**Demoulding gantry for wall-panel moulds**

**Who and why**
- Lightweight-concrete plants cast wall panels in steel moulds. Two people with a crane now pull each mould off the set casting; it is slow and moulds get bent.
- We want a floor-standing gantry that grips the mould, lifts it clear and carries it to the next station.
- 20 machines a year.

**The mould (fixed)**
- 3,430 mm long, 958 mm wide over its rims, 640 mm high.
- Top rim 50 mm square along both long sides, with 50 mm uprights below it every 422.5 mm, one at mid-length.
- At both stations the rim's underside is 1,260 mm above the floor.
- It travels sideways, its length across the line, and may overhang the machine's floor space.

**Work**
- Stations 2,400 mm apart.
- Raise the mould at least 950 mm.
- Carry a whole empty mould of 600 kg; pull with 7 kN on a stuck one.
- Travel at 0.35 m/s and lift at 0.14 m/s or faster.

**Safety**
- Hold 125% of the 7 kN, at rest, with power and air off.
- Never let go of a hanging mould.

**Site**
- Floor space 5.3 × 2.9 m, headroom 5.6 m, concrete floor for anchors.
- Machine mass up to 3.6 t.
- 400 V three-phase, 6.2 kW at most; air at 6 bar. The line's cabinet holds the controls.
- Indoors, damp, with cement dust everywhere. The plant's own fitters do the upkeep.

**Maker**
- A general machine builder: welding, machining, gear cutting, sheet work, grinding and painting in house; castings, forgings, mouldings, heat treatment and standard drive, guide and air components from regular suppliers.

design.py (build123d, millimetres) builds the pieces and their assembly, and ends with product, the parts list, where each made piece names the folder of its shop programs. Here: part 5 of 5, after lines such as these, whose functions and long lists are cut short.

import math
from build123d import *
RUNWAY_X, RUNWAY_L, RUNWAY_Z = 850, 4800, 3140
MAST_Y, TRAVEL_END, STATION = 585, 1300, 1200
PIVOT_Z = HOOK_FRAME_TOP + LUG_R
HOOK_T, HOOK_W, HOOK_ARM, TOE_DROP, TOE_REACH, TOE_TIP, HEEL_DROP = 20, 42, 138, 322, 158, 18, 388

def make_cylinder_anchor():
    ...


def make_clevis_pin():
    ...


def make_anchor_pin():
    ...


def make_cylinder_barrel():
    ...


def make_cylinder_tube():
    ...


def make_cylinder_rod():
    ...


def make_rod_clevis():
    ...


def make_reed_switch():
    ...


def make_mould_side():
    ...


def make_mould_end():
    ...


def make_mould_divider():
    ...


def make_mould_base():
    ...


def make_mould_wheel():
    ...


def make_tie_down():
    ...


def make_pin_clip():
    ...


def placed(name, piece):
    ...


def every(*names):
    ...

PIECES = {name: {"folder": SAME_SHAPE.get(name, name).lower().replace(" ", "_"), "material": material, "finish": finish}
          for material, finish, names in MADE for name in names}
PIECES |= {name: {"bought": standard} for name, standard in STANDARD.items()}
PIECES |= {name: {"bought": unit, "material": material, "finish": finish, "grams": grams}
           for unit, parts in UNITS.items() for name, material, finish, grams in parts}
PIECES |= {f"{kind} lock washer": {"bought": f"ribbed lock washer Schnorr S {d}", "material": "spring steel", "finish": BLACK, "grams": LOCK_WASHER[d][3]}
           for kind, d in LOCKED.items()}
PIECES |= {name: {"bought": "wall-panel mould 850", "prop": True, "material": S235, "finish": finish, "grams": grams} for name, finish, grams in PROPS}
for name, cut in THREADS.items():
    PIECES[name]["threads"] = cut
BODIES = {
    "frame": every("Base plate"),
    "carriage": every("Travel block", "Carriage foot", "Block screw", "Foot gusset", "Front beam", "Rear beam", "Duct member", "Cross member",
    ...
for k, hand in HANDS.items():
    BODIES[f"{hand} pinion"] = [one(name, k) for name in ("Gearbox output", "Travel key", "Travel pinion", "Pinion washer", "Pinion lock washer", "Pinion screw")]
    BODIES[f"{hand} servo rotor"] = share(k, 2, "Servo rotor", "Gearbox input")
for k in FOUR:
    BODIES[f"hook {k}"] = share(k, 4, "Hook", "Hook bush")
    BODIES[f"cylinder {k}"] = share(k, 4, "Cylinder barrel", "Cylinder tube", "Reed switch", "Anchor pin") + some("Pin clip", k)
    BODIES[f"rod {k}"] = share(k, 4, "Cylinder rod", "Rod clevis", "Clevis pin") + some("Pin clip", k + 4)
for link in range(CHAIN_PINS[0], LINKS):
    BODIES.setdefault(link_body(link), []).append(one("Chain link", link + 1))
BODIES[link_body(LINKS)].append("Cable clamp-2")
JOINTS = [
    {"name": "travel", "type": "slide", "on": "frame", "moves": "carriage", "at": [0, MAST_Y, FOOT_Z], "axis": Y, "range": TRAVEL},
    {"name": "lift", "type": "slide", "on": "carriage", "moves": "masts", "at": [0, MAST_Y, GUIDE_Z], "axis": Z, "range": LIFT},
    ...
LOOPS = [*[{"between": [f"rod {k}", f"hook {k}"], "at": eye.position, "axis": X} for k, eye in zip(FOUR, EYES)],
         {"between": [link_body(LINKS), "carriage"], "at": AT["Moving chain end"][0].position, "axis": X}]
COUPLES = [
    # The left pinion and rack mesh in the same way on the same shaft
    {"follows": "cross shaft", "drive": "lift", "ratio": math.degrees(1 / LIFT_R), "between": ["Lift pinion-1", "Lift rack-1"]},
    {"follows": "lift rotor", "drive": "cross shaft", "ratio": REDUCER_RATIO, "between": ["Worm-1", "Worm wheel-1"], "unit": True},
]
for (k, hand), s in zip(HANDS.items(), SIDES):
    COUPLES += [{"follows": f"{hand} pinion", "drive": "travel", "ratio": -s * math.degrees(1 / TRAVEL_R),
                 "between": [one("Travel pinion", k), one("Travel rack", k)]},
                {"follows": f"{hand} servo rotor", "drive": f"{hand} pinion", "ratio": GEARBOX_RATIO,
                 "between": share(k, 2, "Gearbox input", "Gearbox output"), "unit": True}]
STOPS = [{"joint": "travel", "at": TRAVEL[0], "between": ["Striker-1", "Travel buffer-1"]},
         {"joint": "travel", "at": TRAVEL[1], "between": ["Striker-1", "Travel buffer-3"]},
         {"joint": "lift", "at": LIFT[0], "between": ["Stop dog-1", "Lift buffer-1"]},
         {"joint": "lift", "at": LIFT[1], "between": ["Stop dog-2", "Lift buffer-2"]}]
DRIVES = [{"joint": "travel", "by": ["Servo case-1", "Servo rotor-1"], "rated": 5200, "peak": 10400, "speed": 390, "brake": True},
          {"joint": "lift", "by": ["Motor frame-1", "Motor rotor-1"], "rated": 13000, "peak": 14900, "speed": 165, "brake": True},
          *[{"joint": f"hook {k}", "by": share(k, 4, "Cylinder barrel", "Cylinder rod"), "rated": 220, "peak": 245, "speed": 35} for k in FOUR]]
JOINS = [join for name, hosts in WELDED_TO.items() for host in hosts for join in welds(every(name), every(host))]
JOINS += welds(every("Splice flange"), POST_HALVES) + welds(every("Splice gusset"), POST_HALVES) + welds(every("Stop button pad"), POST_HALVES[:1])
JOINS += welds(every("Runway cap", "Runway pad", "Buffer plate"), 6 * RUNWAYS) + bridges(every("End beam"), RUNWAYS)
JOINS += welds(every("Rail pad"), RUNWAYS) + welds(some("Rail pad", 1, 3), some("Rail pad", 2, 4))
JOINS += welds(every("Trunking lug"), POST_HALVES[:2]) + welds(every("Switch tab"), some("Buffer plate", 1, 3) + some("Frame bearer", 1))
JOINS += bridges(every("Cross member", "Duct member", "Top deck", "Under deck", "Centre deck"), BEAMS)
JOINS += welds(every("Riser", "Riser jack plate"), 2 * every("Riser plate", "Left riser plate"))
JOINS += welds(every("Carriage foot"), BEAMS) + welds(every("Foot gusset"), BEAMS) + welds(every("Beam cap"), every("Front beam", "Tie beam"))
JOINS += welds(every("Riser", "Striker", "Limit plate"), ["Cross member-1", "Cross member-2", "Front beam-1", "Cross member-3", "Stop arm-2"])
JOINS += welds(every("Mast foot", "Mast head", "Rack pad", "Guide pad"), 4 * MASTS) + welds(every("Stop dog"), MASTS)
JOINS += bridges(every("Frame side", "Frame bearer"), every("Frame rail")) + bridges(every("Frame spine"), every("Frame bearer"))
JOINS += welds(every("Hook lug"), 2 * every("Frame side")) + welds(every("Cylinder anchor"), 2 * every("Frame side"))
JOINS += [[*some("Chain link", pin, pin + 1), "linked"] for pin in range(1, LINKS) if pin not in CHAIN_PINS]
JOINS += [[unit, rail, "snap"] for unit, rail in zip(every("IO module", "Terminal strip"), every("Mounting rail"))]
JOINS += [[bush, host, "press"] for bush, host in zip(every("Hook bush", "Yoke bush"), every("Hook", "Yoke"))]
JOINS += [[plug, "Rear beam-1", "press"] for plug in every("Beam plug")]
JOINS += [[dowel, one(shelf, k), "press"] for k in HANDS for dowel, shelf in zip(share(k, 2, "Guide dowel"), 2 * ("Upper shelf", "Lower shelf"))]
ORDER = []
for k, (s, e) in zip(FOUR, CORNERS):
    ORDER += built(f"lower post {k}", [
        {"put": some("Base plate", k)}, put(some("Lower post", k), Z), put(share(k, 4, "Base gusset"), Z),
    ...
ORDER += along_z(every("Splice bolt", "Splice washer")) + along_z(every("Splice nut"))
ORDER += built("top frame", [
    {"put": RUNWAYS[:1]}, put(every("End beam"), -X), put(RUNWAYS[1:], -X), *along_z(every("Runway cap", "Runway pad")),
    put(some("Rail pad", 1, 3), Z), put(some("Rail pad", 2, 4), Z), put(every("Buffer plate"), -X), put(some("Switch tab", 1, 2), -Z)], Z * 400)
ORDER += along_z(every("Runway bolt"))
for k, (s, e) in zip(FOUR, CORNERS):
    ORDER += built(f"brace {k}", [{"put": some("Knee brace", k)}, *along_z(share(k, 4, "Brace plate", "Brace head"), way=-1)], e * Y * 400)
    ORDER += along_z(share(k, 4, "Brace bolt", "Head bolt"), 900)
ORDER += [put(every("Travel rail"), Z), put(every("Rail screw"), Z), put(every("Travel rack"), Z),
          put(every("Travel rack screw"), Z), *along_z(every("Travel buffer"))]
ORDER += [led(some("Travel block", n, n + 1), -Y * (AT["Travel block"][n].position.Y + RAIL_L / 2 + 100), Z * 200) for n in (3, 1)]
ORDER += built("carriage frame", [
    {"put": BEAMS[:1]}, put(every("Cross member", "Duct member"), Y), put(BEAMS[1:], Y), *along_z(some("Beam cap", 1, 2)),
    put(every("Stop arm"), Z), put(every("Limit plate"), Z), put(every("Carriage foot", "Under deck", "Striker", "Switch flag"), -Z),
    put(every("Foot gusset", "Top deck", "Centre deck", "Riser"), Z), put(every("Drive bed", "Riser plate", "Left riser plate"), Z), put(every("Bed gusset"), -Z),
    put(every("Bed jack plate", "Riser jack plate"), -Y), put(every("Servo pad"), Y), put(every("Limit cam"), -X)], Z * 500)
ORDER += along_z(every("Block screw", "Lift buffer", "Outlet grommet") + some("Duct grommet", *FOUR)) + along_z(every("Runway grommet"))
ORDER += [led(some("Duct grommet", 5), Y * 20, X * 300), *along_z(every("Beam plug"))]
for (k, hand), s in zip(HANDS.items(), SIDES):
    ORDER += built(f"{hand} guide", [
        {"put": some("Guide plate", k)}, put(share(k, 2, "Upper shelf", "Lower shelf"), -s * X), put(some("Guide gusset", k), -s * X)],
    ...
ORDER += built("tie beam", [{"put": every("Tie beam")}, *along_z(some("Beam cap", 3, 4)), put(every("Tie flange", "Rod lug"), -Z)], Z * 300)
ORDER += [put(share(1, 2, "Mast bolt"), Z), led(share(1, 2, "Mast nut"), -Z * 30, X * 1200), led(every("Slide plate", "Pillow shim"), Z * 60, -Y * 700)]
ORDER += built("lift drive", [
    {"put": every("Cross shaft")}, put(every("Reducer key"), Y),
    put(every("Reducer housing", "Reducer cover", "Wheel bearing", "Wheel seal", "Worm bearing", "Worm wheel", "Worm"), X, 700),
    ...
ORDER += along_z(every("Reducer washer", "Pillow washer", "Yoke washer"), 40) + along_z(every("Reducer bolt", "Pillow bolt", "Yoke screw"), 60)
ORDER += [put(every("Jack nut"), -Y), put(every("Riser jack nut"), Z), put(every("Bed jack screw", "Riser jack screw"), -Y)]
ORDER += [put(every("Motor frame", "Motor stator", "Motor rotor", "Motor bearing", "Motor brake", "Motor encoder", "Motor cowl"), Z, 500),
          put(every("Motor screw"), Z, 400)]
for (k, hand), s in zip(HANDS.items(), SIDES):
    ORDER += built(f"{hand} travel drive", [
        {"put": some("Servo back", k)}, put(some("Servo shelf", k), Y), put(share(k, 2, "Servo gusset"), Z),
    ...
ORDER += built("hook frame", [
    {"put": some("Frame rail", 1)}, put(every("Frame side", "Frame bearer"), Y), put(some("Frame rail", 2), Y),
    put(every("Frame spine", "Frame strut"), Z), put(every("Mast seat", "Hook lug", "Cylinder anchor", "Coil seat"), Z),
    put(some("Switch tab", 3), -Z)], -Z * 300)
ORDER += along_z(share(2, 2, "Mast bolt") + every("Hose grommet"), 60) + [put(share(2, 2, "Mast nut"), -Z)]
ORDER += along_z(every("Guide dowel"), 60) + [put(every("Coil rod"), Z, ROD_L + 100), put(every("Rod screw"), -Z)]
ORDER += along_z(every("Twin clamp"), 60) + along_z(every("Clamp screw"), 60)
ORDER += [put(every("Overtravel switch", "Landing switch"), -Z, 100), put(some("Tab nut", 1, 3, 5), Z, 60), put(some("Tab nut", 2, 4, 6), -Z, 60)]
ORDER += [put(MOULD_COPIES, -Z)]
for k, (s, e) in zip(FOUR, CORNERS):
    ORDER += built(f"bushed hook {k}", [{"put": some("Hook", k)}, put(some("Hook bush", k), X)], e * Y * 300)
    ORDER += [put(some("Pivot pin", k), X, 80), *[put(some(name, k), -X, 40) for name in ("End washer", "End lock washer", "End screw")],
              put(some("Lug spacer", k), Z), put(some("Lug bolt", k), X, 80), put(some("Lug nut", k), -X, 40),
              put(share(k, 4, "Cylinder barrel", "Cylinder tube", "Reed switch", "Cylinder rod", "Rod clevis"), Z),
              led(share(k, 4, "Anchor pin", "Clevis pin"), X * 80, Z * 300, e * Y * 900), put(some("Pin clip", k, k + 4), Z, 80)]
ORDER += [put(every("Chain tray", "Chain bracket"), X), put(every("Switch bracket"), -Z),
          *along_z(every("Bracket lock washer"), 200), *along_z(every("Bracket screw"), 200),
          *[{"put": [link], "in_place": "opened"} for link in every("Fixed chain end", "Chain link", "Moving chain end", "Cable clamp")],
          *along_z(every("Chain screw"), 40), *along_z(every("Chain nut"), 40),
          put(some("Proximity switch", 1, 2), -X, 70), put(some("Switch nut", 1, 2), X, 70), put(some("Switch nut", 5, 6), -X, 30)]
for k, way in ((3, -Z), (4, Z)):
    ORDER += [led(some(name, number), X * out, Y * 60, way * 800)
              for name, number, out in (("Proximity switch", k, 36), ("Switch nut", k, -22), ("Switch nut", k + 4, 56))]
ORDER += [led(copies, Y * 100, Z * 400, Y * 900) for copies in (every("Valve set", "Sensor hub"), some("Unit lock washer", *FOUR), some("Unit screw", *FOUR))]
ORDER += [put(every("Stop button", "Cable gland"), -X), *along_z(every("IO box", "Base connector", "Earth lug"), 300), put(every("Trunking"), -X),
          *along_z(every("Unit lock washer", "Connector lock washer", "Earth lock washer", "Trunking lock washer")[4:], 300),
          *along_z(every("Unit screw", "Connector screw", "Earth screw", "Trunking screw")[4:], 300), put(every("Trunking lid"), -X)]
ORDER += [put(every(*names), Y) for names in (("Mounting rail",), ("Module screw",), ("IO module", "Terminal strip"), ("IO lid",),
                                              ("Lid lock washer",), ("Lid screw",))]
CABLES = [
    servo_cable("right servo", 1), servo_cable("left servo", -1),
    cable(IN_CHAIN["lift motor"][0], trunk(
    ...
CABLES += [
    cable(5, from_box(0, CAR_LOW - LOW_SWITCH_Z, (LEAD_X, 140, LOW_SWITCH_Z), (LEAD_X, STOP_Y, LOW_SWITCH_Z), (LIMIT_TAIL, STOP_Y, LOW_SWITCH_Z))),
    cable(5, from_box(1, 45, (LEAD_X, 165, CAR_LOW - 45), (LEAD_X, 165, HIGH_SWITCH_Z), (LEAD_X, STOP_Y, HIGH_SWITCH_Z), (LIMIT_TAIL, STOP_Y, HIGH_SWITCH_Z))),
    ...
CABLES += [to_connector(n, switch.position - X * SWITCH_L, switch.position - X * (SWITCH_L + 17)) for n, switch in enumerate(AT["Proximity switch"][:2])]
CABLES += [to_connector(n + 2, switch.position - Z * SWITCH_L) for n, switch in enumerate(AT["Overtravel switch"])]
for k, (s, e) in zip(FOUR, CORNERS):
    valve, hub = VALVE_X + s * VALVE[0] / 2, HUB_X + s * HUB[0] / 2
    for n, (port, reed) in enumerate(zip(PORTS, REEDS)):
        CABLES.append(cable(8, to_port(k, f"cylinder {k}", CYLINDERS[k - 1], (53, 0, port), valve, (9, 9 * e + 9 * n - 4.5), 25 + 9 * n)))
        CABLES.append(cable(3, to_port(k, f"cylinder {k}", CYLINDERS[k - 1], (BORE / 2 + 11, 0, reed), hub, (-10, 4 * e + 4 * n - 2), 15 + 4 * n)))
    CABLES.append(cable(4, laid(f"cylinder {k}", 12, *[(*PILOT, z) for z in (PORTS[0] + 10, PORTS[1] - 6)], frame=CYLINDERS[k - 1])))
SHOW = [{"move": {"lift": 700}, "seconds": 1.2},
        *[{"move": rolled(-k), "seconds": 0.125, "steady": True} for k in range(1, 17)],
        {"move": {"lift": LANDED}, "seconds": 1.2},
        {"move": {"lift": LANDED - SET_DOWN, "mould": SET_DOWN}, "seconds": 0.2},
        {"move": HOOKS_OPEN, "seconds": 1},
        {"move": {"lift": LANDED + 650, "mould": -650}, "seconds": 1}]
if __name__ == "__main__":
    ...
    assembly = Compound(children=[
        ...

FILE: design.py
        *placed("Cylinder anchor", make_cylinder_anchor()),  # Cylinder anchor
        *placed("Cylinder barrel", make_cylinder_barrel()),  # Cylinder barrel
        *placed("Cylinder tube", make_cylinder_tube()),  # Cylinder tube
        *placed("Cylinder rod", make_cylinder_rod()),  # Cylinder rod
        *placed("Rod clevis", make_rod_clevis()),  # Rod clevis
        *placed("Reed switch", make_reed_switch()),  # Reed switch
        *placed("Anchor pin", make_anchor_pin()),  # Anchor pin
        *placed("Clevis pin", make_clevis_pin()),  # Clevis pin
        *placed("Pin clip", make_pin_clip()),  # Pin clip
        *placed("Mould base", make_mould_base()),  # Mould base
        *placed("Mould wheel", make_mould_wheel()),  # Mould wheel
        *placed("Mould side", make_mould_side()),  # Mould side
        *placed("Mould end", make_mould_end()),  # Mould end
        *placed("Mould divider", make_mould_divider()),  # Mould divider
        *placed("Tie down", make_tie_down()),  # Tie down
    ])

    product = {
        "name": "Demoulding gantry lifting tool",
        "yearly": 20,
        "pieces": PIECES,
        "bodies": BODIES,
        "joins": JOINS,
        "joints": JOINTS,
        "loops": LOOPS,
        "couples": COUPLES,
        "stops": STOPS,
        "drives": DRIVES,
        "stands": False,
        "mounted": every("Base plate"),  # four M20 floor anchors each
        "tools": [{"on": "Frame spine-1", "at": [0, MAST_Y, PIVOT_Z - TOE_DROP], "payload_kg": 600}],  # an empty mould with its base, estimated
        "carries": [{"on": every("Hook"), "newtons": 7000}],  # 400 kg of mould frame and 3 kN of wall adhesion
        # The line's cabinet, with the isolator, a breaker for each drive, the lift's braking resistor and the fused 24 V supply, is left out;
        #   its five cables and the filtered air plug into the base connector. A 10 mm2 wire earths the frame; each motor has its earth core.
        # 400 V 3~, 6.8 A from the lift inverter, limited to 8 A when running and to 10.2 A for the second in which the worm breaks away:
        #   lift motor, 4 x 2.5 mm2, with a pair for its 24 V 2 A brake (13 mm cable). That pair runs
        #   through the inverter's brake relay and the safety relay in series: the brake lifts only once the motor has torque, and falls at
        #   every stop, inverter fault, overspeed or loss of power.
        # 230 V 3~, 4.5 A (limited to 9) from each servo amplifier, which guards against overload and switches the 24 V brake: servo, brake
        #   and encoder, 4 x 1.5 mm2 and two pairs (11 mm hybrid cables).
        # 24 V DC, 3 A from the cabinet's supply, with the field bus and screened pairs (12 mm cable), to the box. Through its terminals the
        #   lift encoder (6 mm) closes the inverter's speed loop, and two lift limit switches (5 mm) reach the inverter's stop inputs.
        #   From the I/O module and the terminals a 10 mm cable goes to the sensor hub, which serves eight reed switches (3 mm), the
        #   landing switch (5 mm), and the three solenoids and the pressure switch (6 mm).
        # Straight to the base connector: two station switches (5 mm) to the PLC; two overtravel switches (5 mm) and the stop button (6 mm) to
        #   the safety relay, as are the buttons at the line's desk and the gate switches of its fence, inside which the gantry works.
        #   The relay ramps the axes down at 1 m/s2, so that the mould doesn't slide, then cuts all three motors, drops their brakes
        #   and cuts the solenoids' 24 V.
        # Air at 6 bar: 10 mm hose to the dump valve, which vents the hook valve when its 24 V is cut. From the hook valve two 8 mm hoses go to
        #   each cylinder. The check valve on its rear port keeps the hook shut without air, until pressure on the front port opens it through
        #   a 4 mm pilot hose. That pressure also lifts the bolt of the end lock, which falls in again when the hook is shut and the port is vented.
        #   The solenoid that opens the hooks is wired through the landing switch, so no output can drop a hanging mould;
        #   the lift runs up only with the pressure switch made and all hooks shut or all open.
        # Hose and cable to the hook frame are one bonded coil of 24 turns on its rod, 500 to 1700 long, and fixed runs are tied every 300;
        #   they are drawn straight and without ties
        "cables": CABLES,
        "order": ORDER,
        "show": SHOW,
        "spec": {"grams": 3200000, "size": [RUNWAY_L, None, None], "volts": 400, "watts": 6200},
    }
